**Tethered camera drone with self-opening vehicle dock**

**Who needs it, and why**
- Security firms, event organisers and emergency services want a camera overhead for hours, run from a van or pickup with no pilot beside it.
- Our dealers fit it to the vehicle. It must open, launch, land, stow and shut by itself.

**Targets**
- 100 systems a year.
- Shut, it fits within 1.05 × 1.05 m and 0.65 m high.
- Complete system: 68 kg.
- Payload: 2 kg.
- Working height: 80 m above the dock, for as long as there is mains power.
- Supply: 230 V, 2,000 W.
- Ready for take-off within 60 s of the command.
- A drone that comes down 100 mm off centre must still be caught.
- A landing may reach 3 g, about 200 N on the dock.

**Environment**
- IP54 (IEC 60529) when shut. It also works open in rain.
- -20 to +50 °C.
- Wind up to 45 km/h.

**Fits onto**
- The vehicle's mounting: four M10 screws from below, on a 680 mm square.

**Safety**
- If the mains fail in flight, the drone lands and the dock shuts without help.
- A stop button on the outside cuts the drives. A drone in the air must come down safely first.

**Cost**
- A premium product. Reliability counts for more than price, but the volume won't carry many expensive tools.

**Shop and suppliers**
- We assemble, wire and test in-house, with general machining and fabrication. Regular suppliers offer castings, composites, printed and moulded plastics, pressings, springs, rubber, finishing and electronics assembly.

---

**What the brief comes down to**

Hours aloft mean power through the tether. The aircraft comes to about 4.1 kg; with 2 kg of payload and 1.3 kg for 100 m of tether, the rotors lift 7.4 kg. The dock must take 200 N on its landing surface, hold its lids in a 45 km/h wind and hide a wide aircraft in a low case.

**Six rotors that park instead of folding**

Four rotors are simpler, but losing one loses the aircraft. I use six 330 mm propellers, 345 mm from the centre and from each other, which leaves 15 mm between tips. At an estimated 2.4 kg each they lift 14.4 kg. With one failed and its opposite cut back, four still lift 9.6 kg.

Turning, they sweep 2 × (345 + 165) = 1,020 mm. Folding arms would need drives and latches. Instead, encoders park the blades across their arms. The sideways reach is then 299 + 165 × cos 65° = 369 mm, some 25 mm inside the folded funnel.

Arms are 16 × 14 mm carbon tube in clamps. A full 200 N on one leg, 165 mm beyond the socket, gives 33 N m, or about 200 MPa in the plain tube. A screw hole just inside the socket weakens it there, so this needs a drop test. The airframe, pods and leg housings are printed in PA12, since 100 sets don't pay for moulds of such shapes.

**A deck that sinks**

Landing errors call for a funnel. Four 252 mm flaps at 48°, on hinge lines 650 mm apart round the deck, give a mouth 987 mm wide.

- A fixed deck under tall lids needs no lift. But even a case at the 1.05 m limit would have an opening of about 970 mm, so the funnel must fold anyway, with drives of its own.
- A deck fixed at stowing depth puts the blades only 5 mm above the rim's seal. Any tilt would strike it. The longer legs named below would ease that. But unless they grow by some 70 mm, the pods, which reach 371 mm out, still sink into an 856 mm opening, and 428 − 371 = 57 mm is too little for a landing 100 mm off centre.

So the deck travels 220 mm, from 480 down to 260 mm above the ground, and the same motion folds the flaps. A slotted skid behind each flap runs over a fixed pin on the tub's wall and steepens the flap to 72°. Open flaps rest on 8 mm heels under the deck, so landing loads stay out of the plastic wall. Sprung corner wings ride on the flaps, with keepers against wind.

**Lifting and guiding**

Deck, flaps, wings and loaded aircraft weigh 19.4 kg, or 190 N. Two steppers with Tr8 × 2 screws are rated at 520 N together, which leaves 330 N for friction, flap folding and tether pull. The screw's lead angle, about 5°, is just under the friction angle of a greased nut, about 6° at a coefficient of 0.1. Whether it holds without a brake under landing shocks is to be tested; if it creeps, the motors need brakes. Four ball bushes on 16 mm shafts guide the deck.

**Two lids, closing in order**

One full-width lid has nearly twice the area on nearly twice the lever. On the larger half, 519 mm deep, the wind gives about 94 Pa × 1.2 × 0.47 m² × 0.26 m = 14 N m; a single lid, 0.91 m deep, would see 42 N m. Leaning outward at 118°, the half's weight adds about 9 N m.

A 750 N actuator has levers of 39 mm shut and 47 mm open, so it gives 29 and 35 N m. It needs about 14 and 23. The split slants by 30°, so the left half laps the right and shuts last.

**The case and its metal skeleton**

Tub and lids are rotomoulded HDPE, 5 mm thick, with routed openings. The tools suit this volume, and the plastic lid lets the radio aerial work. Welded aluminium would screen it.

HDPE creeps, so the lid drives' loads run through metal. A strut joins each actuator's foot to its rear hinge, and a lever passes the thrust to an extruded strip along the lid. A welded tube frame and a 5 mm base plate carry the machinery. Turned feet pass through the floor as crush sleeves and hold the vehicle's M10 threads.

Brackets, deck and flaps are 5052 sheet, laser-cut and bent where needed; loaded blocks are machined 6061.

**Tether and winch**

At 24 V a hover of about 1,330 W would need 55 A. At 400 V the limit is 4.5 A, so two 0.5 mm² cores are enough. Hot, they measure 9.8 Ω and lose 4.5² × 9.8 = 198 W.

The drum has a 150 mm core. Filled to 180 mm over 118 mm of width it offers 0.92 litres; 100 m of 3 mm tether, laid square, needs 0.90. The motor's 2.7 N m pulls 30 N on the full drum, against 13 N of hanging tether. The 8 N m brake holds 89 N there. A level wind rated at 120 N lays the turns; the tether's side pull on it is about 40 N at most, with the winch braked. A fan cools the coil and an infrared thermometer watches it.

**Electrics, rain and heat**

Rain enters through the open funnel, so most of the electrics sit in a welded, gasketed box under a rain cover, and valves drain the tub. Three fans move 24 l/s, so 200 W warms the air by 7 K.

Supplies, motors, gimbal, fans, bearings and sensors are bought. Dock cables run in clipped looms, with slack loops at the lid pivots; motor leads run inside the arms.

**Assembly and service**

The chassis is built on the bench, lowered into the tub and bolted through the floor. Hinges, lid drives, deck and flaps follow, then the lids and wings. The aircraft comes last. Once the pulley is unpinned, the tether changes with its 18 mm plugs on, because the fairlead and, with its eye out, the level wind pass 20 mm. Drawing the hinge pins frees a lid without power.

**Check against the brief**

The model doesn't yet have the payload plate, the longer legs, the taller lids, the battery heaters and the lamp bumpers named below; its release waits for all five, for the tests and quotes, and for the buyer's answer on the mass.

- Volume, 100 a year: met; tools only for the case, lid strips, canopy, fan hoods and terminal box.
- Size: met as drawn, 938 × 930 × 554 mm over hinges, guides and screw heads; the taller lids below have to stay within 650 mm.
- Mass: missed. Tub with machinery 48, lids 10.6, deck 6.9, flaps 5.2, wings 1.2 and aircraft 4.1 make about 76 kg. The tub group is the place to save. A 3 mm base plate would save about 2.8 of the 8 kg, if stiffness and threads allow; would the buyer accept the rest, and what the taller lids below add?
- Payload: missed. Thrust is sufficient on estimate, which is to be tested, but there is no separate payload mount. A mounting plate must be added under the belly, clear of tether, gimbal, converter, air vents and main switch, and out of the landing camera's view; its place and balance have to be worked out.
- Height: the tether reaches, with about 97 m usable; hover power to be tested.
- Supply: to be tested. At its own limit the tether supply would draw 1,800 / 0.95 = 1,895 W, and the winch adds 108 W before the computer and fans. So the aircraft's converter is limited to about 1,390 W, and the tether supply gives no more than 1,650 W: 1,650 / 0.95 = 1,737 W leaves 263 W for the dock. Winch, level wind, computer and fans are rated at 108 + 36 + 30 + 30 = 204 W, or 232 W through a drive supply of an estimated 88 % efficiency. A starting peak of 6 A would take the winch (144 − 108) / 0.88 = 41 W higher, so its driver is held to the rated 4.5 A while the aircraft flies on mains; that still pulls the 30 N. The other 31 W must cover the small loads and the backup battery's charging and heating, to be measured with the winch starting and hauling. Those 1,390 W are what remains of 1,483 W after the tether's loss, less an estimated 6 % in the converter; they are only 60 W above hover, so the battery must cover gusts, which is to be tested. At +50 °C thinner air takes about 5 % more, which uses up those 60 W, so the aircraft's mass and propellers have to be worked out again for it.
- Ready in 60 s: to be tested. The dock opens in 7.4 + 7.4 + 22 = 37 s, which leaves 23 s for the aircraft's own checks.
- Landing error: missed; to be tested once the legs are longer. The funnel is wide enough for 100 mm: the tightest case is the lamp on a front or rear pod, 122 mm inside the lip. But the turning blades pass only about 35 mm above that lip, so a tilted landing could strike it. Longer legs must clear it at the tilt of a landing in 45 km/h wind, still to be worked out. The lids rise as much, within the 650 − 554 = 96 mm left, and gain weight. Stowing needs 15 mm and 12°, so the taut tether must centre the aircraft, or it lands again.
- 3 g landing: to be tested.
- IP54 and rain: to be tested. The rotor motors are unsealed; coated windings and rustproof bearings must be specified for them.
- Temperature: missed at -20 °C until the batteries have heaters; the rest is to be tested. At +50 °C, an estimated 10 K in the tub plus 7 K leaves 3 K before the aircraft is called down at 70 °C. Long, low hovering also heats the wound tether. At -20 °C the lithium batteries mustn't be charged and give less, so both need heaters, whose power has yet to be found.
- Wind: the lid drives meet it with the lids as drawn, and must be worked out again for the taller ones; flight is to be tested.
- Vehicle mounting: met, M10 on 680 mm.
- Mains failure: to be tested. The aircraft's 89 Wh, drained to empty, gives about 4 minutes of hover, of which the usable part must cover the descent from 80 m, and the dock's 77 Wh covers an estimated 20 Wh.
- Stop button: fitted on the rear panel; its landing-first logic is to be tested.
- Cost: not costed; quotes are needed before release. Reliability isn't shown either and needs an endurance run.

Front and rear pods clear the folded flaps by only about 7 mm. If the aircraft stands further off, a flap pushes it inward on its plastic feet. The pod's lamp would take that push, so a bumper has to be added round it.

design.py (build123d, millimetres) builds the pieces and their assembly, and ends with product, the parts list, where each made piece names the folder of its shop programs. Its other words: bodies: what moves as one, the first standing still; joins: how the copies of a body hold; joints: a tree, each at 0 in the pose drawn; stops: copies that meet at the end of a range; loops: pins that close a linkage; couples: gears, screws, belts and cables; followers: pushed along until they touch; cables: drawn only; order: each copy with the way it comes from, and how far; show: about six seconds of the product at work; carries: the load of its use; yearly: how many are made in a year; spec: the ratings, loads, sizes and flows of such a product; drives: what moves each axis; tools: tool points with their payload; balances: it walks, flies, swims or balances. Part 1 of 6:

FILE: design.py
"""Tethered six-rotor camera aircraft on the lifting deck of its self-opening dock case."""
import functools
import math
from collections import defaultdict
from contextlib import contextmanager

from build123d import *


def sin(degrees):
    return math.sin(math.radians(degrees))


def cos(degrees):
    return math.cos(math.radians(degrees))


def tan(degrees):
    return math.tan(math.radians(degrees))


def grid(dx, dy, x=0, y=0):
    """The corners of a rectangle dx by dy about (x, y)."""
    return [(x + i * dx / 2, y + j * dy / 2) for i in (-1, 1) for j in (-1, 1)]


def circle_of(diameter, count, start=0):
    return [(diameter / 2 * cos(start + 360 * k / count), diameter / 2 * sin(start + 360 * k / count)) for k in range(count)]


# ---------------------------------------------------------------- sizes: fasteners
PITCH = {3: 0.5, 4: 0.7, 5: 0.8, 6: 1, 8: 1.25, 10: 1.5}
CLEAR = {3: 3.4, 4: 4.5, 5: 5.5, 6: 6.6, 10: 11}
RIVET_D, RIVET_HOLE = 4, 4.2
SINK_D, SINK_HOLE = 9, 4.8  # ISO 10642 M4
CLINCH_HOLE, INSERT_HOLE, TAPPING_HOLE = {4: 5.4, 5: 6.4}, 4, 2.3
WASHER = (5.3, 15, 1.2)  # wide nylon washer: it spreads and seals an M5 head that bears on the case
GLAND_THREAD, GLAND_TAIL, GLAND_H, GLAND_NUT = 16, 8, 25, (19, 3, 1.5)  # EN 60423 M16 x 1.5; the nut's flats, height and pitch
GLAND_SEAL, GLAND_SEAL_FITTED = (GLAND_THREAD, 21, 1.5), 1.2
CLIPS, CLIP_W, CLIP_T = {"Cable clip": 4, "Twin clip": 8, "Loom clip": 12}, 10, 1.2  # P-clips, by what they grip
E_CLIP = {6: (5, 11, 0.7), 8: (7, 14, 0.9), 10: (8, 16, 1)}  # DIN 6799 by pin: groove, outside, thickness
PIN_PLAY, PIN_HEAD_H, PIN_TAIL = 0.06, 2.5, 3

# ---------------------------------------------------------------- sizes: case
CASE, CASE_R, WALL = 900, 60, 5
SIDES = (0, 90, 180, 270)  # front, right, rear, left
PIVOT_X, PIVOT_Z = 460, 465
RIM_GAP, TUB_GAP = 2, 8  # the lids' rim stands so far above the plane of the pivots, and the tub's so far under it
BAND_H, TUB_BAND_H, TUB_BAND_MID, BAND_SLOPE, BAND_R, COVE_R = 24, 28, 20, 35, 9, 10
RIB_HALF, PANEL_HALF, EDGE_R, CREST_R, TROUGH_R = 436, 424, 16, 12, 8
RIB_CORNER_R = CASE_R - (CASE / 2 - RIB_HALF)
OPENING, OPENING_R = 856, 38
FOOT_H, FOOT_SEAL, FOOT_SEAL_FITTED = 15, 3, 2.4
TUB_TOP, FLOOR_Z = PIVOT_Z - TUB_GAP, FOOT_H + WALL
BELT_Z, BELT_SLOPE, BELT_STEP = 378, 30, 2
TUB_PANELS = [(85, 225), (275, 370)]  # sunk panels, from the middle of each wall
PANEL_MID = sum(TUB_PANELS[0]) / 2
FLOOR_BEADS, FLOOR_BEAD = (-200, 0, 200), (130, 580, 6)
DRAINS, DRAIN_D = grid(770, 600) + grid(600, 600), 8  # outside and inside the frame
LID_H, LID_LOW, FLANK = 85, 60, 30
LID_END_RIB, LID_MID_RIB, CROSS_RIB_W = 85, (190, 290), 70  # from the pivot
SPLIT_X, SPLIT_LEAN, SPLIT_GAP, SPLIT_R = -65, 30, 10, 6
SPLIT_HALF, SPLIT_WINDOW_H, SPLIT_WINDOW_R, SPLIT_WINDOW_TOP, LID_OPENING_TOP = 421, 66, 10, 77, 10
SPLIT_EDGE_Z = 63  # the right half's split wall is routed flat at this height, over the stowed canopy
LID_DIMPLES, DIMPLE_D, DIMPLE_H = [(338, y) for y in (-300, -140, 140, 300)], 26, 4
LIDS = {  # turn about z, reach of the rim from the pivot, lean of the split, start of the last rib, angle as it stands
    "left": (0, PIVOT_X + SPLIT_X - SPLIT_GAP / 2 / cos(SPLIT_LEAN), SPLIT_LEAN, 385, 118),
    "right": (180, PIVOT_X - SPLIT_X - SPLIT_GAP / 2 / cos(SPLIT_LEAN), -SPLIT_LEAN, 430, 109)}
LID_OPEN = 118
SEAL_WEB, SEAL_BACK, SEAL_PINCH, SEAL_VENT = 2, 7, 0.3, 2
BULB, BULB_SKIN = 16, 1.5  # hollow bulbs in the rim and the split follow 5 either way, for the scatter and warmth of three mouldings
HINGE_Y, LEAF_W, LEAF_EYE_R, LEAF_FOOT_T, LEAF_H, LEAF_STEP = 364, 48, 9, 10, 68, 20
LEAF_BOLTS, LEAF_BOLT_Z, LEAF_R, LEAF_KNEE = (-14, 14), 54, 8.5, 44
WALL_S = PIVOT_X - RIB_HALF  # from a pivot to the wall that its leaves lie on
HINGE_PIN, BUSH_D, BUSH_L, BUSH_FLANGE, BUSH_T = 10, 12, 15, 18, 1
BACKING = (48, 20, 10)
LEVER_BLOCK, LEVER_BLOCK_BOLTS, LEVER_BLOCK_TAP = (60, 52, 25), (24, 52), 16
STRIP_S, STRIP_W, STRIP_H, STRIP_L, STRIP_T = 195, 48, 26, 2 * HINGE_Y + LEVER_BLOCK[1], 2.5
STRIP_FLANGE, STRIP_BOLTS = 24, (-360, -120, 120, 360)
STRIP_PORTS, STRIP_PORT_D, STRIP_TAP = (9, 39), 13, 16
STRIP_TOP = LID_H - WALL
BRACKET_W, BRACKET_L, BRACKET_H, BRACKET_T, BRACKET_RIVETS = 72, 48, 36, 2, (-18, 18)
LID_CAMERA, LID_CLIPS = (26, 24), {"left": "Cable clip", "right": "Twin clip"}  # the aerial's lead runs beside the right camera's
DOCK_AERIAL, DOCK_AERIAL_AT, DOCK_AERIAL_BOLTS, DOCK_AERIAL_EAR, COAX_CLIP_AT = (30, 96, 8), (366, 225), (-56, 56), 2.5, (138, 335)  # in the right lid
GUIDE_X, GUIDE_W, GUIDE_BOLTS, GUIDE_SEAT, BAND_MID = -170, 100, (-30, 30), 8, 15
WEAR_PLATE, WEAR_BOLTS, WEAR_SUNK, GUIDE_PLAY = (100, 22, 4), (-36, -14, 14, 36), 0.5, 2  # the heads lie under the sliding face
HANDLE, HANDLE_Z, HANDLE_BOLTS = (100, 70, 2), 290, grid(80, 50)
BAIL, BAIL_ROD, GRIP_D = (114, 66), 8, 18  # a gloved hand goes in
FAN, FAN_T, FAN_BORE, FAN_HOLES, FAN_Z = 80, 25, 76, grid(71.5, 71.5), 150
FAN_HOOD, FAN_HOOD_H, FILTER_D, FILTER_T, FAN_GUARD_T = 98, 26, 92, 6, 2
HOOD_R, HOOD_DRAFT, HOOD_MOUTH, HOOD_BOSS, HOOD_RIBS, HOOD_RIB_T = 12, 2, 60, 8, (-15, 0, 15), 1.2
FAN_PORTS, FAN_PORT_D, PANEL_PORT_D = circle_of(55, 7, 90), 20, 36
PANEL, PANEL_Z, PANEL_CUT, PANEL_CUT_R, PANEL_SCREWS = (102, 194, 3), 185, (66, 164), 8, grid(84, 176) + [(-42, 0), (42, 0)]
GASKET_T, GASKET_FITTED = 2, 1.6
PANEL_PARTS = {"Stop button": (63, 16), "Network socket": (21, 20), "Fuse holder": (-21, 16), "Mains inlet": (-63, 24)}  # height, thread
TERMINAL_DEPTH, TERMINAL_WALL, TERMINAL_DRAFT, TERMINAL_GLANDS = 58, 3, 1, {"stop": 50, "network": 21, "mains": -42}

# ---------------------------------------------------------------- sizes: chassis and lid drives
FRAME_HALF, FRAME_W, FRAME_H, FRAME_T = 340, 25, 50, 2
FOOT_D, FOOT_SPIGOT, FOOT_HOLE, FOOT_TAP = 60, 20, 20.5, 22
FEET = grid(2 * FRAME_HALF, 2 * FRAME_HALF)  # M10 from below for the vehicle
BASE, BASE_T = 820, 5
BASE_Z = FLOOR_Z + FRAME_H
BASE_TOP = BASE_Z + BASE_T
BASE_RIVETS = (-280, 0, 280)
LEVER_R, LEVER_ANGLE, LEVER_T, LEVER_EYE_R = 85, -45, 6, 8
LEVER_PIN = (LEVER_R * cos(LEVER_ANGLE), LEVER_R * sin(LEVER_ANGLE))
DRIVE_Y = STRIP_L / 2 + LEVER_T / 2
STRUT_T, STRUT_PIN_WAY = 6, 14  # a strut ties each actuator's foot to its lid's rear hinge
ACTUATOR_X, ACTUATOR_Z, ACTUATOR_PIN_H, ACTUATOR_FACE = 322, 158, 16, HINGE_Y + STRUT_T / 2
ACTUATOR_FOOT, ACTUATOR_TAP = (60, DRIVE_Y + LEVER_T / 2 - ACTUATOR_FACE, ACTUATOR_Z - ACTUATOR_PIN_H - BASE_TOP), 16
ACTUATOR_BOLTS, ACTUATOR_SOLE = grid(42, 28, 0, -42), (-18, 18)  # from the pin
ACTUATOR_IN, ACTUATOR_STROKE, ACTUATOR_PIN, ACTUATOR_ROD, ACTUATOR_TUBE = 255, 150, 6, 20, 33  # the end switches lie just past open and shut
ACTUATOR_MOTOR, ACTUATOR_OFF, ACTUATOR_GEAR = 38, 38, (14, 44)
BOX_HALF, BOX_Y, BOX_H, BOX_T, BOX_FLANGE, BOX_RELIEF = 310, (-362, -54), 125, 1.5, 16, 2  # the sealed box of the electrics, outside
BOX_FLOOR, BOX_VENT_Y, BOX_VENT_Z, BOX_PORT_Z = BASE_TOP + BOX_T, (-306, -208, -110), BASE_TOP + 60, BASE_TOP + 65  # three fans pass 24 l/s: 200 W warm the air by 7 K
FILTER_HOLDER, FILTER_HOLDER_H, COVER_EAVES, COVER_BAFFLE = 96, 8, 33, 100  # the cover's ends hang in front of the vents
BOX_GLANDS = {"mains": (102, BASE_TOP + 92), "tether": (-250, BOX_PORT_Z)}  # x and z in its rear wall
SOUNDER_X, SOUNDER_THREAD = -36, 20  # in the same wall
COVER_LIP, COVER_PLAY, COVER_SEAL, COVER_SEAL_FITTED, COVER_SCREW_X, COVER_SCREW_OUT = 12, 1, 3, 2, (-255, -85, 85, 255), 10
COVER_SCREWS = [*[(x, y + way * COVER_SCREW_OUT) for x in COVER_SCREW_X for y, way in zip(BOX_Y, (-1, 1))], *[(way * (BOX_HALF + COVER_SCREW_OUT), sum(BOX_Y) / 2) for way in (-1, 1)]]
ENTRY_PITCH, ENTRY_H, ENTRY_T, ENTRY_CUT_H, ENTRY_SCREW_H = 16, 58, 17, 36, 32  # split frames that take cables with their plugs on
ENTRIES = {  # x on the box, and the diameters of its cables
    "Rear cable entry": (215, {"network": 5, "stop": 4, "right lid": 5, "winch": 6, "lift 1": 5, "home": 3, "backup in": 5, "backup out": 6,
                               "load cell": 3, "thermometer": 3, "drum fan": 3, "beacon": 4, "level wind": 5, "rear fan": 3, "left lid": 5, "lift 2": 5}),
    "Front cable entry": (42, {"left camera": 4, "right camera": 4, "front fan": 3, "aerial": 4})}
UNITS = {  # place on the box's floor, size, holes in its mounting flanges
    "Tether supply": ((-130, -255), (278, 178, 64), grid(236, 190)),
    "Drive supply": ((185, -286), (215, 115, 30), grid(150, 127)),
    "Dock computer": ((66, -135), (110, 90, 40), grid(90, 102)),
    "Line modem": ((-222, -105), (90, 60, 30), [(0, -36), (0, 36)])}
BACKUP = ((212, 140), (140, 76, 70), grid(110, 88))  # the same for the sealed battery on the base plate
UNIT_FLANGE, UNIT_FLANGE_T = 12, 2
DOCK_BOARD, DOCK_BOARD_AT, DOCK_BOARD_HOLES, STANDOFF_H = (180, 110), (214, -155), grid(170, 100) + [(0, -50), (0, 34)], 10
BOARD_T, BOARD_R, BOARD_HOLE = 1.6, 3, 3.2
DOCK_SOCKETS = {  # on the dock board
    "left lid": (-67, 47), "right lid": (-41, 47), "lift 2": (-20, 47), "lift 1": (-2, 47), "level wind": (17, 47), "winch": (39, 47), "home": (59, 47), "load cell": (72, 47),
    "contactor": (-72, -47), "beacon": (-60, -47), "box fans": (-48, -47), "front fan": (-36, -47), "rear fan": (-25, -47), "thermometer": (-12, -47), "stop": (14, -47),
    "drum fan": (26, -47), "sounder": (38, -47), "backup": (52, -47), "supply": (68, -47), "computer": (-80, -17)}
BOX_EARTHS, BOND_AT, LUG_L, LUG_T = [(x, -130) for x in (-4, -20, -36)], (-130, 0), 18, 0.8  # the mains' own stud and one for each arrester; the deck's bonding wire
SIDE_LOOMS, SIDE_LOOM_Y = {"left": -308, "mains": 102, "right": 308}, (70, 205)  # cables that run to the rear
CROSS_LOOM_X, CROSS_LOOM_Y = (40, -40, -180), -22  # cables that run to the left
FRONT_CLIP_X, FRONT_CLIP_Y = (100, 300), -396
RAIL_AT, RAIL_L, RAIL_SCREWS = (-110, -105), 120, (-50, 50)  # EN 60715 top-hat rail, 35 x 7.5
MODULES, MODULE_TERMINALS = {"Surge arrester": 37, "Contactor": 0, "Tether arrester": -37}, (9, 33)  # places along the rail

# ---------------------------------------------------------------- sizes: deck, funnel and lift
DECK_Z, DECK_T, DECK_HALF, HINGE_GAP = 480, 3, 325, 4
FLAP_HINGE_X, FLAP_HINGE, FLAP_KNUCKLE, FLAP_LEAF_T = 252, (50, 24), 6, 1.5  # butt hinges for the flaps, spring hinges for the wings
FLAP_RIVETS = [(x, 16) for x in (-15, 15)]
FLAP_BACK = FLAP_KNUCKLE / 2 - FLAP_LEAF_T  # the sheets lie this far under the hinge line
FLAP_Z = DECK_Z - DECK_T + FLAP_BACK
FLAP_HALF, FLAP_L, FLAP_T, FLAP_LIP, FLAP_OPEN, FLAP_SHUT = 320, 252, 2, 15, 48, 72
WING_T, WING_FLAT, WING_LAP, WING_TOP, WING_TIP, WING_SHUT = 2, 54, 40, 236, 246, 39  # FLAT and TIP: width and length of the strip between its bends
GLIDE_W, GLIDE_L, GLIDE_H, GLIDE_LEAN = 8, 130, 3, 2.5
GLIDE_AT = (FLAP_HALF - WING_LAP + GLIDE_W / 2 + 3, WING_TOP - GLIDE_L / 2 - 6)  # measured on the flap
BATTEN, BATTEN_X, BATTEN_BOLTS = (20, 200, 3), 300, (90, 215)  # behind the bolts at each end of a flap
HEEL_T, HEEL_L, HEEL_TOE, HEEL_PAD, HEEL_RELIEF, HEEL_DEPTHS, HEEL_SCREWS = 8, 105, 62, 10, 3, (15, 8), (33, 47)  # stops behind each flap's hinges; TOE: inward from the hinge
STRAP_X, STRAP_BOLTS, STRAP_W, STRAP_H, STRAP_T = 175, (208, 236), 10, 9, 1.5  # eye straps behind the top of each flap
KEEPER_U, KEEPER_W, KEEPER_T, KEEPER_FLAT, KEEPER_RIVETS = 132, 20, 2, 32, (-8, 8)  # behind each wing
KEEPER_LEG, KEEPER_ARM = (68, 36), (114, 74)  # bend and length
LIFT = 220
FORK_Y, FORK_Z, FORK_PIN, FORK_T, FORK_GAP, FORK_EAR_R = 411, 475, 8, 3, 78, 8
ROLLER_D, ROLLER_L, ROLLER_FLANGE = 10, 10, 15  # flanged bushes that turn on a fork's pin and roll in the skid's slots
FORK_BOLTS, FORK_BOLT_Z, FORK_WEB_Z = grid(48, 22), 402, (384, 446)
SKID_W, SKID_T, SKID_SLOT_Z, SKID_SLOT, SKID_FLANGE, SKID_END = 72, 1.5, 12, ROLLER_D + 0.4, 20, 10
SKID_OVERRUN = (12, 4)  # of the slot, with the deck up and down: the forks sit on a moulded wall
SKID_RIVETS = [(x, u) for x in (-49, 49) for u in (85, 185)]
LIFT_X, SHAFT_Y, SHAFT_D, SCREW_X, SCREW_Y = 380, 200, 16, 386, 75
COLLAR_D, COLLAR_BORE, COLLAR_H, STOP_D, STOP_T = 32, SHAFT_D - 0.04, 10, 24, 3
SLIDER_H, SLIDER_W, SLIDER_L, SLIDER_HOLES = 19, 50, 44, grid(36, 34)  # SC16UU
SHAFT_L = COLLAR_H + LIFT + SLIDER_L
SLIDER_Z = BASE_TOP + SHAFT_L - SLIDER_L / 2
CARRIER_X, CARRIER_T, CARRIER_L, CARRIER_FLANGE = LIFT_X - SLIDER_H, 3, 452, 78
CARRIER_LOW = SLIDER_Z - SLIDER_L / 2 - 2
CARRIER_SCREWS, CARRIER_WINDOWS = [(305, y) for y in (-200, 0, 200)], (-160, -75, 10, 160)
NUT_BLOCK, NUT_BLOCK_BOLTS, NUT_BLOCK_TAPS = (40, 44, 16), (-15, 15), {3: 9, 5: 11}
STEPPER, STEPPER_PILOT, STEPPER_HOLES, LEAD_D, LEAD = 42.3, 22, grid(31, 31), 8, 2  # NEMA 17, Tr8 x 2
LEAD_NUT_D, LEAD_NUT_T, LEAD_NUT_BARREL, LEAD_NUT_HOLES = 22, 3.5, 10.2, circle_of(16, 2, 90)
LIFT_STEPPER, WIND_STEPPER, STEPPER_TAP, STEPPER_PLUG = (68, 250), (60, 150), 6, (14, 8, 20)  # body, screw; the plug's diameter, length and distance from the rear
STAND, STAND_T, STAND_FLANGE, STAND_SCREWS = (44, 76, 76), 3, 18, grid(22, 108)  # keeps a lift motor above the base plate: width, span, height
GROMMET_AT, GROMMET_HOLE = (392, -60), 16  # cable way of the home sensor
HOME_AT, HOME_D = (CARRIER_X - 1, -100), 8
DECK_RIB, DECK_RIB_Y, DECK_RIB_SCREWS, DECK_RIB_TAP, DECK_EARTH_X = (540, 10, 20), 110, (-240, 0, 240), 11, -120
TETHER_D, TETHER_PLUG_D, BEACON_Y, BEACON_THREAD = 3, 18, -60, 20
FAIRLEAD_D, FAIRLEAD_H, FAIRLEAD_BORE, FAIRLEAD_SPIGOT, FAIRLEAD_SCREWS = 72, 10, TETHER_PLUG_D + 2, 30, circle_of(56, 3, 90)  # the tether's plug passes the bore

# ---------------------------------------------------------------- sizes: winch
DRUM_Y, DRUM_Z, CORE_D, CORE_T, CORE_L = 255, 140, 150, 3, 120
FLANGE_D, FLANGE_T, FLANGE_WINDOWS, WOUND_D = 196, 6, circle_of(90, 6), 180
AXLE_D, AXLE_COLLAR, AXLE_TIP, AXLE_BORE, AXLE_HALF, AXLE_SCREW_X = 25, 32, 18, 8, 112, 101
AXLE_SEAT, AXLE_DRILL, AXLE_DEPTHS, TETHER_X = 21, 7.8, (74, 23), -38  # the slip ring's leads run along the deeper bore to the tether's connector
AXLE_FLAT, AXLE_FLAT_L, CONNECTOR_TAIL, CORE_OPENING = 10.5, 20, 5, 36  # the flat lies so far from the axis
KEY, KEY_X, KEY_DEPTH, KEYWAY_W = (20, 8, 7), 60, 4, 7.97  # DIN 6885 A, tight in its P9 keyway
DRUM_NUT, DRUM_NUT_PITCH, AXLE_THREAD_TO = (38, 7), 1.5, -62  # KM5, DIN 981
BEARING, BEARING_RACE, BEARING_SEAT = (20, 42, 12), 27, 41.98  # 6004 in N7
CHEEK_X, CHEEK_T, CHEEK_R, CHEEK_FEET, CHEEK_TAP = 74, 15, 36, (-105, 20), 14
ADAPTER_D, ADAPTER_L, ADAPTER_T, ADAPTER_CUP, ADAPTER_BORE, ADAPTER_HOLES = 68, 27, 6, 46, 40, circle_of(56, 4, 45)
GEARBOX_D, GEARBOX_BOSS, GEARBOX_HOLES = 42, 25, circle_of(32, 4, 45)
GEAR_MOTOR, SLIP_RING = [(GEARBOX_D, 51), (GEARBOX_D - 1, 80), (GEARBOX_D, 40)], [(GEARBOX_D, 10), (36, 42)]  # diameter, length
WIND_Y, WIND_SCREW_Z, WIND_ROD_Z, WIND_ROD_D, WIND_EYE_Z, WIND_TRAVEL = -128, -5, -50, 8, -30, 55  # from the drum's axis
WIND_EYE_D, WIND_EYE_HALF, WIND_EYE_BORE, WIND_EYE_FLARE, WIND_BODY, WIND_ROD_TAP = TETHER_PLUG_D + 2, 11, 5, 16, 16, 12  # the tether's plug passes the eye's seat
WIND_EYE_FLANGE, WIND_EYE_FLANGE_T, WIND_EYE_SCREW_R = 32, 2, 13
PULLEY_R, PULLEY_D, PULLEY_W, PULLEY_PIN = 20, 47, 14, 6  # R: to the middle of the tether
PULLEY_Z = DRUM_Z + WIND_EYE_Z + PULLEY_R
CELL, CELL_FOOT, CELL_END, CELL_FIXED, CELL_LOADED = (13, 80, 13), 4, 5, (55, 70), (0, 15)
CELL_TOP = BASE_TOP + CELL_FOOT + CELL[2]
SWIVEL_BEARING, SWIVEL_RACE, SWIVEL_SPACER, SWIVEL_D = (4, 13, 5), 7.2, (4.2, 6.5, 2), 19  # 624
SWIVEL_H = 2 * (SWIVEL_SPACER[2] + SWIVEL_BEARING[2])
COOLER_Y, COOLER, COOLER_FOOT, COOLER_SCREWS, COOLER_SENSOR_H = 358, (116, 142, 3), 20, [(-50, 16), (50, 16)], 126  # bracket of the drum's fan and thermometer

# ---------------------------------------------------------------- sizes: aircraft, heights from the deck
MOTOR_R, ARM_Z, ARM_D, ARM_T, ARM_L, ARM_ROOT = 345, 165, 16, 1, 200, 126
ARM_PIN, ARM_PIN_D, ARM_PLAY = 12, 3, 0.2  # locating screw, from each end of the tube
ROTORS = {  # angle of the arm: hand, lamp, leg, angle of the blades as they stand
    30: (1, "Red lamp", True, 101), 90: (-1, "White lamp", False, 0), 150: (1, "Red lamp", True, 60),
    210: (-1, "Green lamp", True, 120), 270: (1, "White lamp", False, 8), 330: (-1, "Green lamp", True, 110)}
PARK_LEAN = 25  # of the parked blades over the legs, from the side flaps
BELLY_Z, BELLY_R, RIM_Z, RIM_R, MOUTH_R, SKIN = 132, 95, 186, 146, 130, 2.5
SCALLOP_X, SCALLOP_R = 92, 122
SOCKET_TIP, SOCKET_D, SLIT, LUG_W, LUG_DROP = 170, 24, 2, 14, 14
BAYS, BAY_HALF, RIB_T, SILL_R, SILL_Z = (60, 120, 240, 300), 9, 2, 128, 139  # ribbed bays between the arms; HALF in degrees
GUSSET_Y, GUSSET_WINDOWS = 7, [(6, 127, 141.5), (5, 138, 144.5)]  # diameter, radius, height
DOME_R, DOME_H, DOME_T, DOME_BLEND = 134, 64, 1.9, 14
RIDGE_X, RIDGE_H, RIDGE_R, RIDGE_BOW = 47, 2.5, 12, 128  # two ridges along the canopy, which fade toward the rim
FLUTES, FLUTE_R, FLUTE_AT, FLUTE_SLOPE = (76, 104, 256, 284), 6, 128, 58  # above the front and rear rim screws
TAPE_T, TAPE_FITTED, TAPE_R = 2, 1.4, (133.5, 137)  # the canopy's foam seal
CANOPY_SCREWS = [(140 * cos(a), s * 140 * sin(a)) for s in (1, -1) for a in (42, 76, 104, 138)]
NOSE_Z, LENS_D, SENSOR_AT = 198, 12, (50, 0)
WALL_LIP, WALL_SCREWS, WALL_SCREW_Z = 7.5, (-7.5, 7.5), 180  # screws: degrees about the scallop's middle
AERIAL_R, AERIAL_D, AERIAL_Z, AERIAL_ARMS, COAX_WAY, COAX_Z = 140, 6, 146, (30, 150), 4, 150.5
BATTERY, BATTERY_Y, BATTERY_Z = (135, 43, 42), -45, 143
TRAY, TRAY_POSTS = (130, 196, 1.5), grid(72, 182)
BATTERY_PAD, BATTERY_PAD_FITTED = (66, 36, 3), 2
TRAY_Z = BATTERY_Z + BATTERY[2] + BATTERY_PAD_FITTED
BELLY_RIB_Y, BELLY_RIB = 13.5, (3, 8)  # they carry the tether's pull to the walls
POWER_BOARD, POWER_BOARD_Y, POWER_BOARD_Z, POWER_BOARD_HOLES = (136, 60), 52, 145, grid(128, 52)
POWER_SOCKETS = {  # on the power board; numbers are the angles of the arms
    "converter +": (-10, 12), "converter -": (10, 12), "battery +": (-10, -17), "battery -": (10, -17),
    30: (57, 14), 90: (45, 24), 150: (-57, 14), 210: (-57, -14), 270: (45, -24), 330: (57, -14),
    "flight controller": (-40, -24), "computer": (-48, 24), "gimbal": (-38, 24), "main switch": (-28, 24), "converter on": (25, 24)}
TERMINAL_H = 9  # to the lug on a screw terminal of the power board
CONVERTER, CONVERTER_Y, CONVERTER_HOLES, CONVERTER_FINS = (110, 64, 32), 66, grid(64, 36), (10, 18)
CONVERTER_FAN, CONVERTER_FAN_HOLES = (60, 20), grid(50, 50)
CONVERTER_IN, CONVERTER_OUT, CONVERTER_WINDOW = (0, 40), (0, 89), (32, 11)  # ways through the belly; the window passes ring lugs and plugs
BODY_FAN, VENT_D, VENT_HOLES, VENT_BOSS = (40, 20), 36, grid(32, 32), (8, 10)  # blows filtered air through the body
VENTS, VENT_FILTER, VENT_HOLDER = [(x, -40) for x in (62, -62)], (39, 3), (44, 5)  # inlet and outlet in the belly, under the battery's ends
COMPUTER, COMPUTER_Y, COMPUTER_HOLES, RECEIVER_Y = (64, 44, 18), 56, grid(56, 36), -56
FLIGHT_CONTROLLER, PLUG_THREAD, SWITCH_AT = (60, 44, 16), 12, (-50, 0)
GIMBAL_Y, DAMPERS, DAMPER_D, DAMPER_H, BALL_D, BALL_DROP = -70, grid(32, 32), 8, 8, 50, 46
GIMBAL_WAY, GIMBAL_WAY_D, GIMBAL_LEADS = (0, -78), 14, (-2.5, 2.5)  # passes the plugs of its power and network leads
POD_D, POD_Z, POD_BORE, POD_ROOM, POD_ROOF, POD_SLEEVE = 40, (148, 177), 35, 32, 4, 30
SPIGOT_H, SPIGOT_T, SPIGOT_SCREW_H, ARM_WAY, LAMP_D, LAMP_Z = 20, 3.5, 9, ARM_D - 4, 10, 166
CONTROLLER_D, CONTROLLER_H, CONTROLLER_FINS, CONTROLLER_PILOT, MAGNET = 44, 8, 24, 16, (4, 2)  # the finned band under each motor
MOTOR_Z = POD_Z[1] + CONTROLLER_H
LEG_LEAN, LEG_CONE, LEG_ROD, LEG_ROD_T, LEG_SOCKET, LEG_FOOT_D, LEG_FOOT_L = 4, (28, 16, 68), 8, 1.5, 20, 15, 28
LEG_TOP = POD_Z[0] - SKIN
LEG_L = (LEG_TOP - LEG_FOOT_D / 2) / cos(LEG_LEAN)  # to the middle of the foot's round end
LEG_ROD_L = round(LEG_L - LEG_CONE[2] + LEG_SOCKET)
COMPASS, COMPASS_ARMS = (12, 14), (30, 210)  # low in two legs, far from the heavy leads
MOTOR_D, MOTOR_H, MOTOR_HOLES, STATOR_D, MOTOR_LEADS, SHAFT_END = 42, 28, circle_of(25, 4, 45), 35, (-12.5, 0), 0.6  # 3512 outrunner
PROP_D, PROP_PITCH, PROP_HUB, PROP_HUB_H, PROP_PILOT, PROP_HOLES = 330, 112, 20, 7, 4, circle_of(12, 2)
PROP_BLADE = [(8, 11, 4), (30, 21, 3.6), (60, 31, 3), (100, 28, 2.4), (135, 20, 1.8), (155, 13, 1.3), (PROP_D / 2, 6, 1)]  # radius, chord, thickness
SPACER_H = 6


# ---------------------------------------------------------------- features
CUT, KEEP = Mode.SUBTRACT, Mode.INTERSECT
X, Y, Z = Vector(1, 0, 0), Vector(0, 1, 0), Vector(0, 0, 1)
HERE, FLIP = Location(), Rot(180, 0, 0)
ON_FLOOR = (Align.CENTER, Align.CENTER, Align.MIN)


def block(xs, ys, zs, mode=Mode.ADD):
    """A box between three pairs of coordinates."""
    with Locations((sum(xs) / 2, sum(ys) / 2, sum(zs) / 2)):
        Box(abs(xs[1] - xs[0]), abs(ys[1] - ys[0]), abs(zs[1] - zs[0]), mode=mode)


def rounds(rows, mode=Mode.ADD):
    """Cylinders, each given as (diameter, start, direction, length)."""
    add([Solid.make_cylinder(d / 2, length, Plane(start, z_dir=way)) for d, start, way, length in rows], mode=mode)


def pegs(d, points, z0, z1, mode=Mode.ADD):
    """Upright cylinders from z0 to z1."""
    rounds([(d, (x, y, min(z0, z1)), Z, abs(z1 - z0)) for x, y in points], mode)


def facing(point, way):
    return Plane(point, z_dir=way).location


def core_d(size):
    return round(size - PITCH[size], 1)


def tapped(size, starts, way, depth):
    """Blind threads; the core hole runs three pitches deeper."""
    rounds([(size, at, way, depth) for at in starts], CUT)
    rounds([(core_d(size), at, way, depth + 3 * PITCH[size]) for at in starts], CUT)


def outline(points, plane=Plane.XY):
    """A face through points (x, y), or (x, y, radius) where the corner is round."""
    spots, corners, edges = [Vector(*p[:2]) for p in points], [], []
    for k, (spot, point) in enumerate(zip(spots, points)):
        back, on = (spots[k - 1] - spot).normalized(), (spots[(k + 1) % len(spots)] - spot).normalized()
        radius, half = sum(point[2:]), back.get_angle(on) / 2
        reach = radius / tan(half)
        corners.append((spot + back * reach, spot + (back + on).normalized() * (radius / sin(half) - radius), spot + on * reach) if radius else (spot,))
    for before, corner in zip(corners[-1:] + corners, corners):
        edges += [Edge.make_line(before[-1], corner[0])] if (corner[0] - before[-1]).length > 1e-6 else []
        edges += [Edge.make_three_point_arc(*corner)] if len(corner) > 1 else []
    face = Face(Wire(edges))
    return plane * (face if face.normal_at().Z > 0 else -face)


def mirrored(half):
    """An outline from its right half."""
    return half + [(-x, *rest) for x, *rest in reversed(half)]


def turned(points, mode=Mode.ADD):
    """Revolves an outline of (radius, z) about z."""
    revolve(outline(points, Plane.XZ), Axis.Z, mode=mode)


def slab(width, length, radius, z0, z1, at=(0, 0), mode=Mode.ADD):
    """A rounded rectangle, raised from z0 to z1."""
    with BuildSketch(Plane.XY.offset(z0)) as plan:
        with Locations(at):
            RectangleRounded(width, length, radius)
    extrude(plan.sketch, z1 - z0, mode=mode)


def fold(plane, a, b, t, angle, radius=None):
    """Bends a sheet that lies on the plane along its edge a to b (metal on the left; a positive angle folds up).
    Gives the plane of the new leg: x runs from b to a and y away from the bend."""
    radius = radius or t
    start, end = plane.from_local_coords(a), plane.from_local_coords(b)
    along, up = (start - end).normalized(), plane.z_dir
    axis = Axis(end + up * (t + radius if angle > 0 else -radius), along if angle > 0 else -along)
    add(Solid.revolve(Face(Wire.make_polygon([start, end, end + up * t, start + up * t])), abs(angle), axis))
    spin = Axis((0, 0, 0), axis.direction)
    return Plane(axis.position + (end - axis.position).rotate(spin, abs(angle)), along, up.rotate(spin, abs(angle)))


def leg(plane, points, t):
    extrude(outline(points, plane), t, dir=plane.z_dir)


# ---------------------------------------------------------------- case
def rim_points(inset, half, gap=RIM_GAP, band=BAND_H):
    """The rim band's section (across, height off the pivots' plane), up to where it runs into a wall at half."""
    out, wall = CASE / 2 - inset, half - inset
    knee = band - inset * tan(45 - BAND_SLOPE / 2)
    return [(out, gap + inset, BAND_R - inset), (out, knee, BAND_R - inset), (wall, knee + (out - wall) * tan(BAND_SLOPE), COVE_R + inset)]


def sweep_round(half_section, corners, sides):
    """Carries a section (from the corner's axis outward, height) round the corners and along the sides of the case."""
    straight = CASE / 2 - CASE_R
    start = Plane.XZ * half_section
    corner = Solid.revolve(start, 90, Axis.Z).translate((straight, straight, 0))
    side = Solid.extrude(start, Y * 2 * straight).translate((straight, -straight, 0))
    return [corner.rotate(Axis.Z, a) for a in corners] + [side.rotate(Axis.Z, a) for a in sides]


def creases(body, hollow):
    """The sharp inside, or outside, edges of a moulding."""
    beside = defaultdict(list)
    for face in body.faces():
        for edge in face.edges():
            beside[edge].append(face.normal_at(edge @ 0.5))
    return [edge for edge, (a, *b) in beside.items() if b and a.cross(b[0]).dot(edge % 0.5) * (-1 if hollow else 1) > sin(4)]


def blend(body, inset):
    """Rounds every crease of a moulding's outside, or of the room inset in it."""
    crested = body.fillet(CREST_R - inset, creases(body, False))
    add(crested.fillet(TROUGH_R + inset, creases(crested, True)), mode=Mode.REPLACE)


@functools.cache
def tub_body(inset):
    """The tub as moulded, before its top is routed open; inset gives the room inside."""
    straight, step = CASE / 2 - CASE_R, RIB_HALF - BELT_STEP - PANEL_HALF
    rib, panel, shift = RIB_HALF - BELT_STEP - inset, PANEL_HALF - inset, inset * tan(22.5)
    wall = []
    for a, b in sorted(TUB_PANELS + [(-b, -a) for a, b in TUB_PANELS]):
        wall += [(a - shift, -rib, 20 - inset), (a + step - shift, -panel, 10 + inset), (b - step + shift, -panel, 10 + inset), (b + shift, -rib, 20 - inset)]
    wall.append((rib, -rib, RIB_CORNER_R - BELT_STEP - inset))
    plan = [(x * cos(a) - y * sin(a), x * sin(a) + y * cos(a), r) for a in SIDES for x, y, r in wall]
    belt_z = BELT_Z + inset * tan(BELT_SLOPE / 2)
    belt_low = belt_z - (step + BELT_STEP + 3) / tan(BELT_SLOPE)
    belt = [(0, TUB_TOP - inset), *[(x - straight, PIVOT_Z - z, r) for x, z, r in rim_points(inset, RIB_HALF, TUB_GAP, TUB_BAND_H)],
            (rib + BELT_STEP - straight, belt_z, 20 - inset), (panel - 3 - straight, belt_low), (0, belt_low)]
    width, length, depth = FLOOR_BEAD
    with BuildPart() as top:
        block((-straight, straight), (-straight, straight), (belt_low, TUB_TOP - inset))
        add(sweep_round(outline(belt), SIDES, SIDES))
    with BuildPart() as body:
        extrude(outline(plan, Plane.XY.offset(FOOT_H + inset)), BELT_Z + 20 - FOOT_H, dir=Z)
        fillet(body.edges().group_by(Axis.Z)[0], 14 - inset)
        add(top.part)
        with BuildSketch(Plane.XY.offset(FOOT_H + inset)):
            with Locations(*[(x, 0) for x in FLOOR_BEADS]):
                RectangleRounded(width + inset / 2, length + inset / 2, 30 + inset / 4)
        extrude(amount=depth, taper=62, mode=CUT)
        blend(body.part, inset)
    return body.part


def on_wall(turn, half, x, z):
    """A place on the outside of a wall of the tub (turn 0: the front): x along it, y up, z outward."""
    return Rot(0, 0, turn) * Plane((x, -half, z), X, -Y).location


def hole_at(place, d, x=0, y=0, depth=WALL):
    """A hole that goes into the face that a place lies on."""
    plane = Plane(place)
    return d, plane.from_local_coords((x, y)), -plane.z_dir, depth


FAN_PLACES = [on_wall(turn, PANEL_HALF, PANEL_MID, FAN_Z) for turn in (0, 180)]
PANEL_PLACE = on_wall(180, PANEL_HALF, -PANEL_MID, PANEL_Z)
HANDLE_PLACES = [on_wall(turn, PANEL_HALF, x, HANDLE_Z) for turn in (90, 270) for x in (-PANEL_MID, PANEL_MID)]
GUIDE_PLACES = [on_wall(turn, CASE / 2, GUIDE_X * cos(turn), PIVOT_Z - TUB_BAND_MID) for turn in (0, 180)]
WEAR_PLACES = [on_wall(turn, CASE / 2, (PIVOT_X + GUIDE_X) * cos(turn), BAND_MID) for turn in (0, 180)]  # in the left lid's frame


def tub_holes():
    return [*[hole_at(on_wall(turn, RIB_HALF, y + dy, PIVOT_Z - LEAF_BOLT_Z), CLEAR[6]) for turn in (90, 270) for y in (-HINGE_Y, HINGE_Y) for dy in LEAF_BOLTS],
            *[hole_at(on_wall(turn, RIB_HALF, 0, FORK_BOLT_Z), CLEAR[5], *at) for turn in SIDES for at in FORK_BOLTS],
            *[hole_at(place, CLEAR[4], x) for place in GUIDE_PLACES for x in GUIDE_BOLTS],
            *[hole_at(place, CLEAR[5], *at) for place in HANDLE_PLACES for at in HANDLE_BOLTS],
            *[hole_at(place, CLEAR[4], *at) for place in FAN_PLACES for at in FAN_HOLES],
            *[hole_at(place, FAN_PORT_D, *at) for place in FAN_PLACES for at in FAN_PORTS],
            *[hole_at(PANEL_PLACE, CLEAR[4], *at) for at in PANEL_SCREWS],
            *[hole_at(PANEL_PLACE, PANEL_PORT_D, 0, y) for y, _ in PANEL_PARTS.values()],
            *[(d, Vector(x, y, FOOT_H), Z, WALL) for d, points in ((FOOT_HOLE, FEET), (DRAIN_D, DRAINS)) for x, y in points]]


def through(holes):
    rounds([(d, start - way, way, depth + 2) for d, start, way, depth in holes], CUT)


def make_tub():
    with BuildPart() as tub:
        add(tub_body(0))
        add(tub_body(WALL), mode=CUT)
        slab(OPENING, OPENING, OPENING_R, TUB_TOP - WALL - 1, TUB_TOP + 1, mode=CUT)
        through(tub_holes())
    return tub.part


def split_plane(side, inset=0):
    """The face that a lid half turns to the other."""
    _, reach, lean, _, _ = LIDS[side]
    out = Vector(cos(lean), 0, -sin(lean))
    return Plane(X * reach - out * inset, Y, out)


@functools.cache
def lid_body(side, inset):
    """A lid half as moulded, about its pivot: x toward the split, z up; inset gives the room inside."""
    def half_section(high):
        half, top = (RIB_HALF, LID_H) if high else (PANEL_HALF, LID_LOW)
        return [*rim_points(inset, half), (half - inset, top - inset, (EDGE_R if high else BAND_R) - inset)]

    def section(s, high):
        half = half_section(high)
        return outline(mirrored(half), Plane.YZ.offset(s))

    straight, shift, last = CASE / 2 - CASE_R, inset * tan(20), LIDS[side][3]
    first = PIVOT_X - straight
    stations = [(first, True), (LID_END_RIB - shift, True), (LID_END_RIB + FLANK - shift, False), (LID_MID_RIB[0] - FLANK + shift, False),
                (LID_MID_RIB[0] + shift, True), (LID_MID_RIB[1] - shift, True), (LID_MID_RIB[1] + FLANK - shift, False),
                (last - FLANK + shift, False), (last + shift, True), (CASE * 2 / 3, True)]
    end = outline([(0, RIM_GAP + inset), *[(x - straight, z, r) for x, z, r in half_section(True)], (0, LID_H - inset)])
    lengths = [Solid.extrude(section(a, high), X * (b - a)) if high == then else Solid.make_loft([section(a, high).outer_wire(), section(b, then).outer_wire()], True)
               for (a, high), (b, then) in zip(stations, stations[1:])]
    crown, top = CROSS_RIB_W / 2 - shift, LID_H - inset
    with BuildPart() as body:
        add(lengths + [piece.translate(X * PIVOT_X) for piece in sweep_round(end, (90, 180), (180,))])
        extrude(outline([(-crown, top, EDGE_R - inset), (-crown - 36, top - 30), (crown + 36, top - 30), (crown, top, EDGE_R - inset)],
                        Plane.YZ.offset(LID_MID_RIB[1] - 4)), last - LID_MID_RIB[1] + 8, dir=X)
        split(bisect_by=split_plane(side, inset), keep=Keep.BOTTOM)
        fillet(body.faces().filter_by(split_plane(side, inset))[0].edges(), SPLIT_R - inset)
        blend(body.part, inset)
        with Locations(*[(x, y, LID_LOW - inset - DIMPLE_H) for x, y in LID_DIMPLES]):
            Cone(DIMPLE_D / 2 - 2 * DIMPLE_H + inset / 4, DIMPLE_D / 2 + inset / 4, DIMPLE_H, align=ON_FLOOR, mode=CUT)
    return body.part


def split_window(side):
    """From and to along x of the window that is routed in the split's wall, straight up from the rim."""
    _, reach, lean, _, _ = LIDS[side]
    top = reach + SPLIT_WINDOW_H * tan(lean)
    return (reach - WALL, top) if lean > 0 else (top, reach + 20)


def split_edge():
    """The slot, in plan, that takes the point off the right half's split wall."""
    with BuildSketch(mode=Mode.PRIVATE) as slot:
        with Locations((split_window("right")[0], 0)):
            SlotOverall(2 * (SPLIT_HALF - SPLIT_WINDOW_R), 2 * SPLIT_WINDOW_R, rotation=90)
    return slot.face()


AERIAL_BOLTS = [(DOCK_AERIAL_AT[0], DOCK_AERIAL_AT[1] + y) for y in DOCK_AERIAL_BOLTS]


def lid_holes(side):
    return [*[(CLEAR[6], Vector(WALL_S, y + dy, LEAF_BOLT_Z), X, WALL) for y in (-HINGE_Y, HINGE_Y) for dy in LEAF_BOLTS],
            *[(CLEAR[5], Vector(STRIP_S + STRIP_W + STRIP_FLANGE / 2, y, LID_H), -Z, WALL) for y in STRIP_BOLTS],
            *[hole_at(place, CLEAR[4], x) for place in WEAR_PLACES for x in WEAR_BOLTS if side == "left"],
            *[(CLEAR[size], Vector(*at, LID_LOW), -Z, WALL) for size, points in ((5, AERIAL_BOLTS), (4, [COAX_CLIP_AT])) for at in points if side == "right"]]


def lid_half(side):
    start, end = split_window(side)
    with BuildPart() as lid:
        add(lid_body(side, 0))
        add(lid_body(side, WALL), mode=CUT)
        slab(OPENING, OPENING, OPENING_R, 0, LID_OPENING_TOP, (PIVOT_X, 0), CUT)
        slab(end - start, 2 * SPLIT_HALF, SPLIT_WINDOW_R, 0, SPLIT_WINDOW_TOP, ((start + end) / 2, 0), CUT)
        if side == "right":
            extrude(split_edge(), SPLIT_EDGE_Z, dir=Z, mode=CUT)
        through(lid_holes(side))
    return lid.part


def make_left_lid():
    return lid_half("left")


def make_right_lid():
    return lid_half("right")


def make_rim_seal():
    """Push-on edge seal: a hollow sponge bulb on a clip that grips the tub's lip. It is so soft that a lid's own weight seats it all round."""
    inner, jaw, centre = OPENING_R - SEAL_WEB, SEAL_PINCH - WALL, (OPENING_R - SEAL_WEB + BULB / 2, SEAL_WEB - BULB_SKIN + BULB / 2)
    with BuildSketch() as section:
        add(outline([(inner, -WALL - SEAL_WEB), (OPENING_R + SEAL_BACK, -WALL - SEAL_WEB), (OPENING_R + SEAL_BACK, jaw), (OPENING_R, jaw), (OPENING_R, 0),
                     (OPENING_R + 10, 0), (OPENING_R + 10, SEAL_WEB), (inner, SEAL_WEB)]))
        with Locations((centre[0], centre[1] + 0.2)):
            Circle(BULB / 2)
            Circle(BULB / 2 - BULB_SKIN, mode=CUT)
    with BuildPart() as seal:
        add(sweep_round(section.face(), SIDES, SIDES))
        through([hole_at(on_wall(turn, OPENING / 2, 0, centre[1]), SEAL_VENT) for turn in SIDES])
    return seal.part


def make_split_seal():
    """The same clip on the right lid's split, in that lid's frame. Its bulb is a soft tube that the left lid pinches; its ends stand on the rim seal."""
    start, end = split_window("right")
    face = split_plane("right")

    def layer(grip, z0, z1):
        with BuildPart() as strip:
            slab(end - start + 60 + grip, 2 * (SPLIT_HALF + grip), 10 + grip, RIM_GAP + 2 * WALL, LID_H, ((start + end + 60 - grip) / 2, 0))
            slab(end - start + 100, 2 * (SPLIT_HALF - SEAL_WEB), 10 - SEAL_WEB, 0, LID_H, ((start + end + 100) / 2 + SEAL_WEB, 0), CUT)
            split(bisect_by=face.offset(z0), keep=Keep.TOP)
            split(bisect_by=face.offset(z1), keep=Keep.BOTTOM)
        return strip.part

    def bulb(inset):
        half, top = SPLIT_HALF - SEAL_WEB / 2, SPLIT_WINDOW_H / cos(SPLIT_LEAN) - 2 * SEAL_WEB
        outer, inner = [[(half + out, -BULB), (half + out, top + out, 8 + out)] for out in (BULB - inset, inset)]
        with BuildPart() as arch:
            extrude(outline(mirrored(outer) + mirrored(inner)[::-1], face.offset(inset)), BULB - 2 * inset, dir=face.z_dir)
            fillet(arch.faces().filter_by(face).sort_by(Axis(face.origin, face.z_dir))[-1].edges().filter_by(lambda edge: edge.center().Z > 0), 6 - inset)
        return arch.part

    with BuildPart() as seal:
        add(bulb(0))
        add(bulb(SEAL_WEB), mode=CUT)
        split(bisect_by=Plane.XY.offset(RIM_GAP + 1), keep=Keep.TOP)
        add([layer(0, -WALL, 0), layer(SEAL_BACK, -WALL - SEAL_WEB, SEAL_PINCH - WALL)])
        extrude(split_edge(), SPLIT_EDGE_Z, dir=Z, mode=CUT)
        block((start - WALL - SEAL_WEB / 2, start + SEAL_WEB), (SPLIT_WINDOW_R - SPLIT_HALF, SPLIT_HALF - SPLIT_WINDOW_R), (SPLIT_EDGE_Z - SEAL_WEB, SPLIT_EDGE_Z))
    return seal.part


LEAF_OUTLINE = [(-LEAF_EYE_R, -LEAF_EYE_R, LEAF_EYE_R - 0.5), (LEAF_EYE_R, -LEAF_EYE_R, LEAF_EYE_R - 0.5), (LEAF_EYE_R, TUB_BAND_H + 1, LEAF_R), (WALL_S, LEAF_KNEE), (WALL_S, LEAF_H),
                (WALL_S - LEAF_FOOT_T, LEAF_H, 3), (WALL_S - LEAF_FOOT_T, LEAF_KNEE, LEAF_R), (-LEAF_EYE_R, TUB_BAND_H + 3, 10)]


def make_hinge_leaf():
    """Both halves of a lid hinge: the eye takes one half of the width."""
    with BuildPart() as leaf:
        extrude(outline(LEAF_OUTLINE, Plane.XZ), LEAF_W / 2, both=True)
        block((-20, 20), (-LEAF_W, BUSH_T), (-20, LEAF_STEP), CUT)
        rounds([(BUSH_D, (0, 0, 0), Y, LEAF_W), *[(CLEAR[6], (WALL_S, y, LEAF_BOLT_Z), -X, LEAF_FOOT_T + 2) for y in LEAF_BOLTS]], CUT)
    return leaf.part


def flanged_bush(bore, d, length, flange):
    with BuildPart() as bush:
        turned([(bore / 2, BUSH_T), (flange / 2, BUSH_T), (flange / 2, 0), (d / 2, 0), (d / 2, BUSH_T - length + 0.8),
                (d / 2 - 0.4, BUSH_T - length), (bore / 2, BUSH_T - length)])
    return bush.part


def make_hinge_bush():
    return flanged_bush(HINGE_PIN, BUSH_D, BUSH_L, BUSH_FLANGE)

def make_strut_plate():
    """Backs a rear hinge on the tub, and is welded to the end of its strut."""
    with BuildPart() as plate:
        Box(*BACKING, align=ON_FLOOR)
        pegs(6, [(x, 0) for x in LEAF_BOLTS], 0, BACKING[2], CUT)
    return plate.part


def make_backing_plate():
    with BuildPart() as plate:
        add(make_strut_plate())
        pegs(4, [(0, 0)], 0, BACKING[2], CUT)  # for a cable clip
    return plate.part


def make_lever_block():
    """Backs a lid's rear hinge and carries the lever, so that the actuator's thrust goes straight into the hinge"""
    length, width, height = LEVER_BLOCK
    with BuildPart() as lever_block:
        block((0, length), (-width / 2, width / 2), (-height / 2, height / 2))
        tapped(6, [(0, y, 0) for y in LEAF_BOLTS], X, BACKING[2] + 2)
        tapped(6, [(x, width / 2, 0) for x in LEVER_BLOCK_BOLTS], -Y, LEVER_BLOCK_TAP)
    return lever_block.part


def pin_profile(d, grip):
    """A headed pin from its tip to its head (radius, z), without the clip's groove; the head bears at z = 0."""
    r, tip, head = (d - PIN_PLAY) / 2, -grip - PIN_TAIL, d / 2 + 2
    return [(r - 0.5, tip), (r, tip + 0.5), (r, 0), (head, 0), (head, PIN_HEAD_H - 0.4), (head - 0.4, PIN_HEAD_H)]


def headed_pin(d, grip):
    groove, _, clip = E_CLIP[d]
    with BuildPart() as pin:
        turned([(0, -grip - PIN_TAIL), *pin_profile(d, grip), (0, PIN_HEAD_H)])
        turned([(groove / 2, -grip), (d, -grip), (d, -grip - clip - 0.1), (groove / 2, -grip - clip - 0.1)], CUT)
    return pin.part


PINS = {"Hinge pin": (HINGE_PIN, LEAF_W + 0.3), "Fork pin": (FORK_PIN, FORK_GAP + 2 * FORK_T + 0.5), "Clevis pin": (ACTUATOR_PIN, ACTUATOR_ROD + 0.3)}


def make_hinge_pin():
    return headed_pin(*PINS["Hinge pin"])


def make_fork_pin():
    return headed_pin(*PINS["Fork pin"])


def make_clevis_pin():
    return headed_pin(*PINS["Clevis pin"])


def strip_section(port):
    """The lid strip's extruded section: a box with two screw ports and a bolting flange."""
    t = STRIP_T
    with BuildSketch() as section:
        add(outline([(0, 0, 0.5), (0, -STRIP_H, 2), (STRIP_W, -STRIP_H, 2), (STRIP_W, -t, 1), (STRIP_W + STRIP_FLANGE, -t, 0.5), (STRIP_W + STRIP_FLANGE, 0, 0.5)]))
        inner, low, high = STRIP_PORTS[0] + STRIP_PORT_D / 2, (-STRIP_H - STRIP_PORT_D) / 2, (STRIP_PORT_D - STRIP_H) / 2
        room = [(t, -t, 1), (t, high, 1), (inner, high, 4), (inner, low, 4), (t, low, 1), (t, t - STRIP_H, 1)]
        add(outline(room + [(STRIP_W - x, y, r) for x, y, r in reversed(room)]), mode=CUT)
        with Locations(*[(x, -STRIP_H / 2) for x in STRIP_PORTS]):
            Circle(port / 2, mode=CUT)
    return section.sketch


def make_lid_strip():
    with BuildPart() as strip:
        extrude(Plane.XZ * strip_section(core_d(6)), STRIP_L / 2, both=True)
        rounds([(6, (x, way * STRIP_L / 2, -STRIP_H / 2), Y * -way, STRIP_TAP) for x in STRIP_PORTS for way in (-1, 1)], CUT)
        pegs(CLEAR[5], [(STRIP_W + STRIP_FLANGE / 2, y) for y in STRIP_BOLTS], -STRIP_T, 0, CUT)
        pegs(RIVET_HOLE, [(STRIP_W / 2, y) for y in BRACKET_RIVETS], -STRIP_H, STRIP_T - STRIP_H, CUT)
    return strip.part


CAMERA_HALF, CAMERA_Z = BRACKET_W / 2 - BRACKET_T, 24


def make_camera_bracket():
    t, half = BRACKET_T, CAMERA_HALF - BRACKET_T
    with BuildPart() as bracket:
        block((-BRACKET_L / 2, BRACKET_L / 2), (-half, half), (0, t))
        for way in (1, -1):
            ear = fold(Plane.XY, (way * BRACKET_L / 2, way * half), (-way * BRACKET_L / 2, way * half), t, 90)
            leg(ear, [(0, 0), (BRACKET_L, 0), (BRACKET_L, 10), (BRACKET_L - 12, BRACKET_H - 2 * t, 6), (12, BRACKET_H - 2 * t, 6), (0, 10)], t)
        rounds([(CLEAR[4], (0, -BRACKET_W, CAMERA_Z), Y, 2 * BRACKET_W)], CUT)
        pegs(RIVET_HOLE, [(0, y) for y in BRACKET_RIVETS], 0, t, CUT)
    return bracket.part


def make_lid_camera():
    """Sealed camera with two lamps"""
    width, height = LID_CAMERA
    with BuildPart() as camera:
        Box(width, 2 * CAMERA_HALF, height)
        fillet(camera.edges().filter_by(Axis.Y), 5)
        pegs(14, [(0, 0)], 0, height / 2 + 3)
        pegs(9, [(0, y) for y in (-21, 0, 21)], height / 2 - 1, height, CUT)
        rounds([(4, (0, way * CAMERA_HALF, 0), Y * -way, 8) for way in (-1, 1)], CUT)
    return camera.part


def make_dock_aerial():
    """Flat dipole on the plastic lid, which holds it above the metal funnel when it is open"""
    width, length, height = DOCK_AERIAL
    with BuildPart() as aerial:
        slab(width, length, 4, 0, height)
        slab(width, DOCK_AERIAL_BOLTS[1] - DOCK_AERIAL_BOLTS[0] + 16, 6, 0, DOCK_AERIAL_EAR)
        pegs(CLEAR[5], [(0, y) for y in DOCK_AERIAL_BOLTS], 0, DOCK_AERIAL_EAR, CUT)
    return aerial.part


LEVER_BOLTS = [(WALL_S + WALL + x, LEAF_BOLT_Z) for x in LEVER_BLOCK_BOLTS] + [(STRIP_S + x, STRIP_TOP - STRIP_H / 2) for x in STRIP_PORTS]
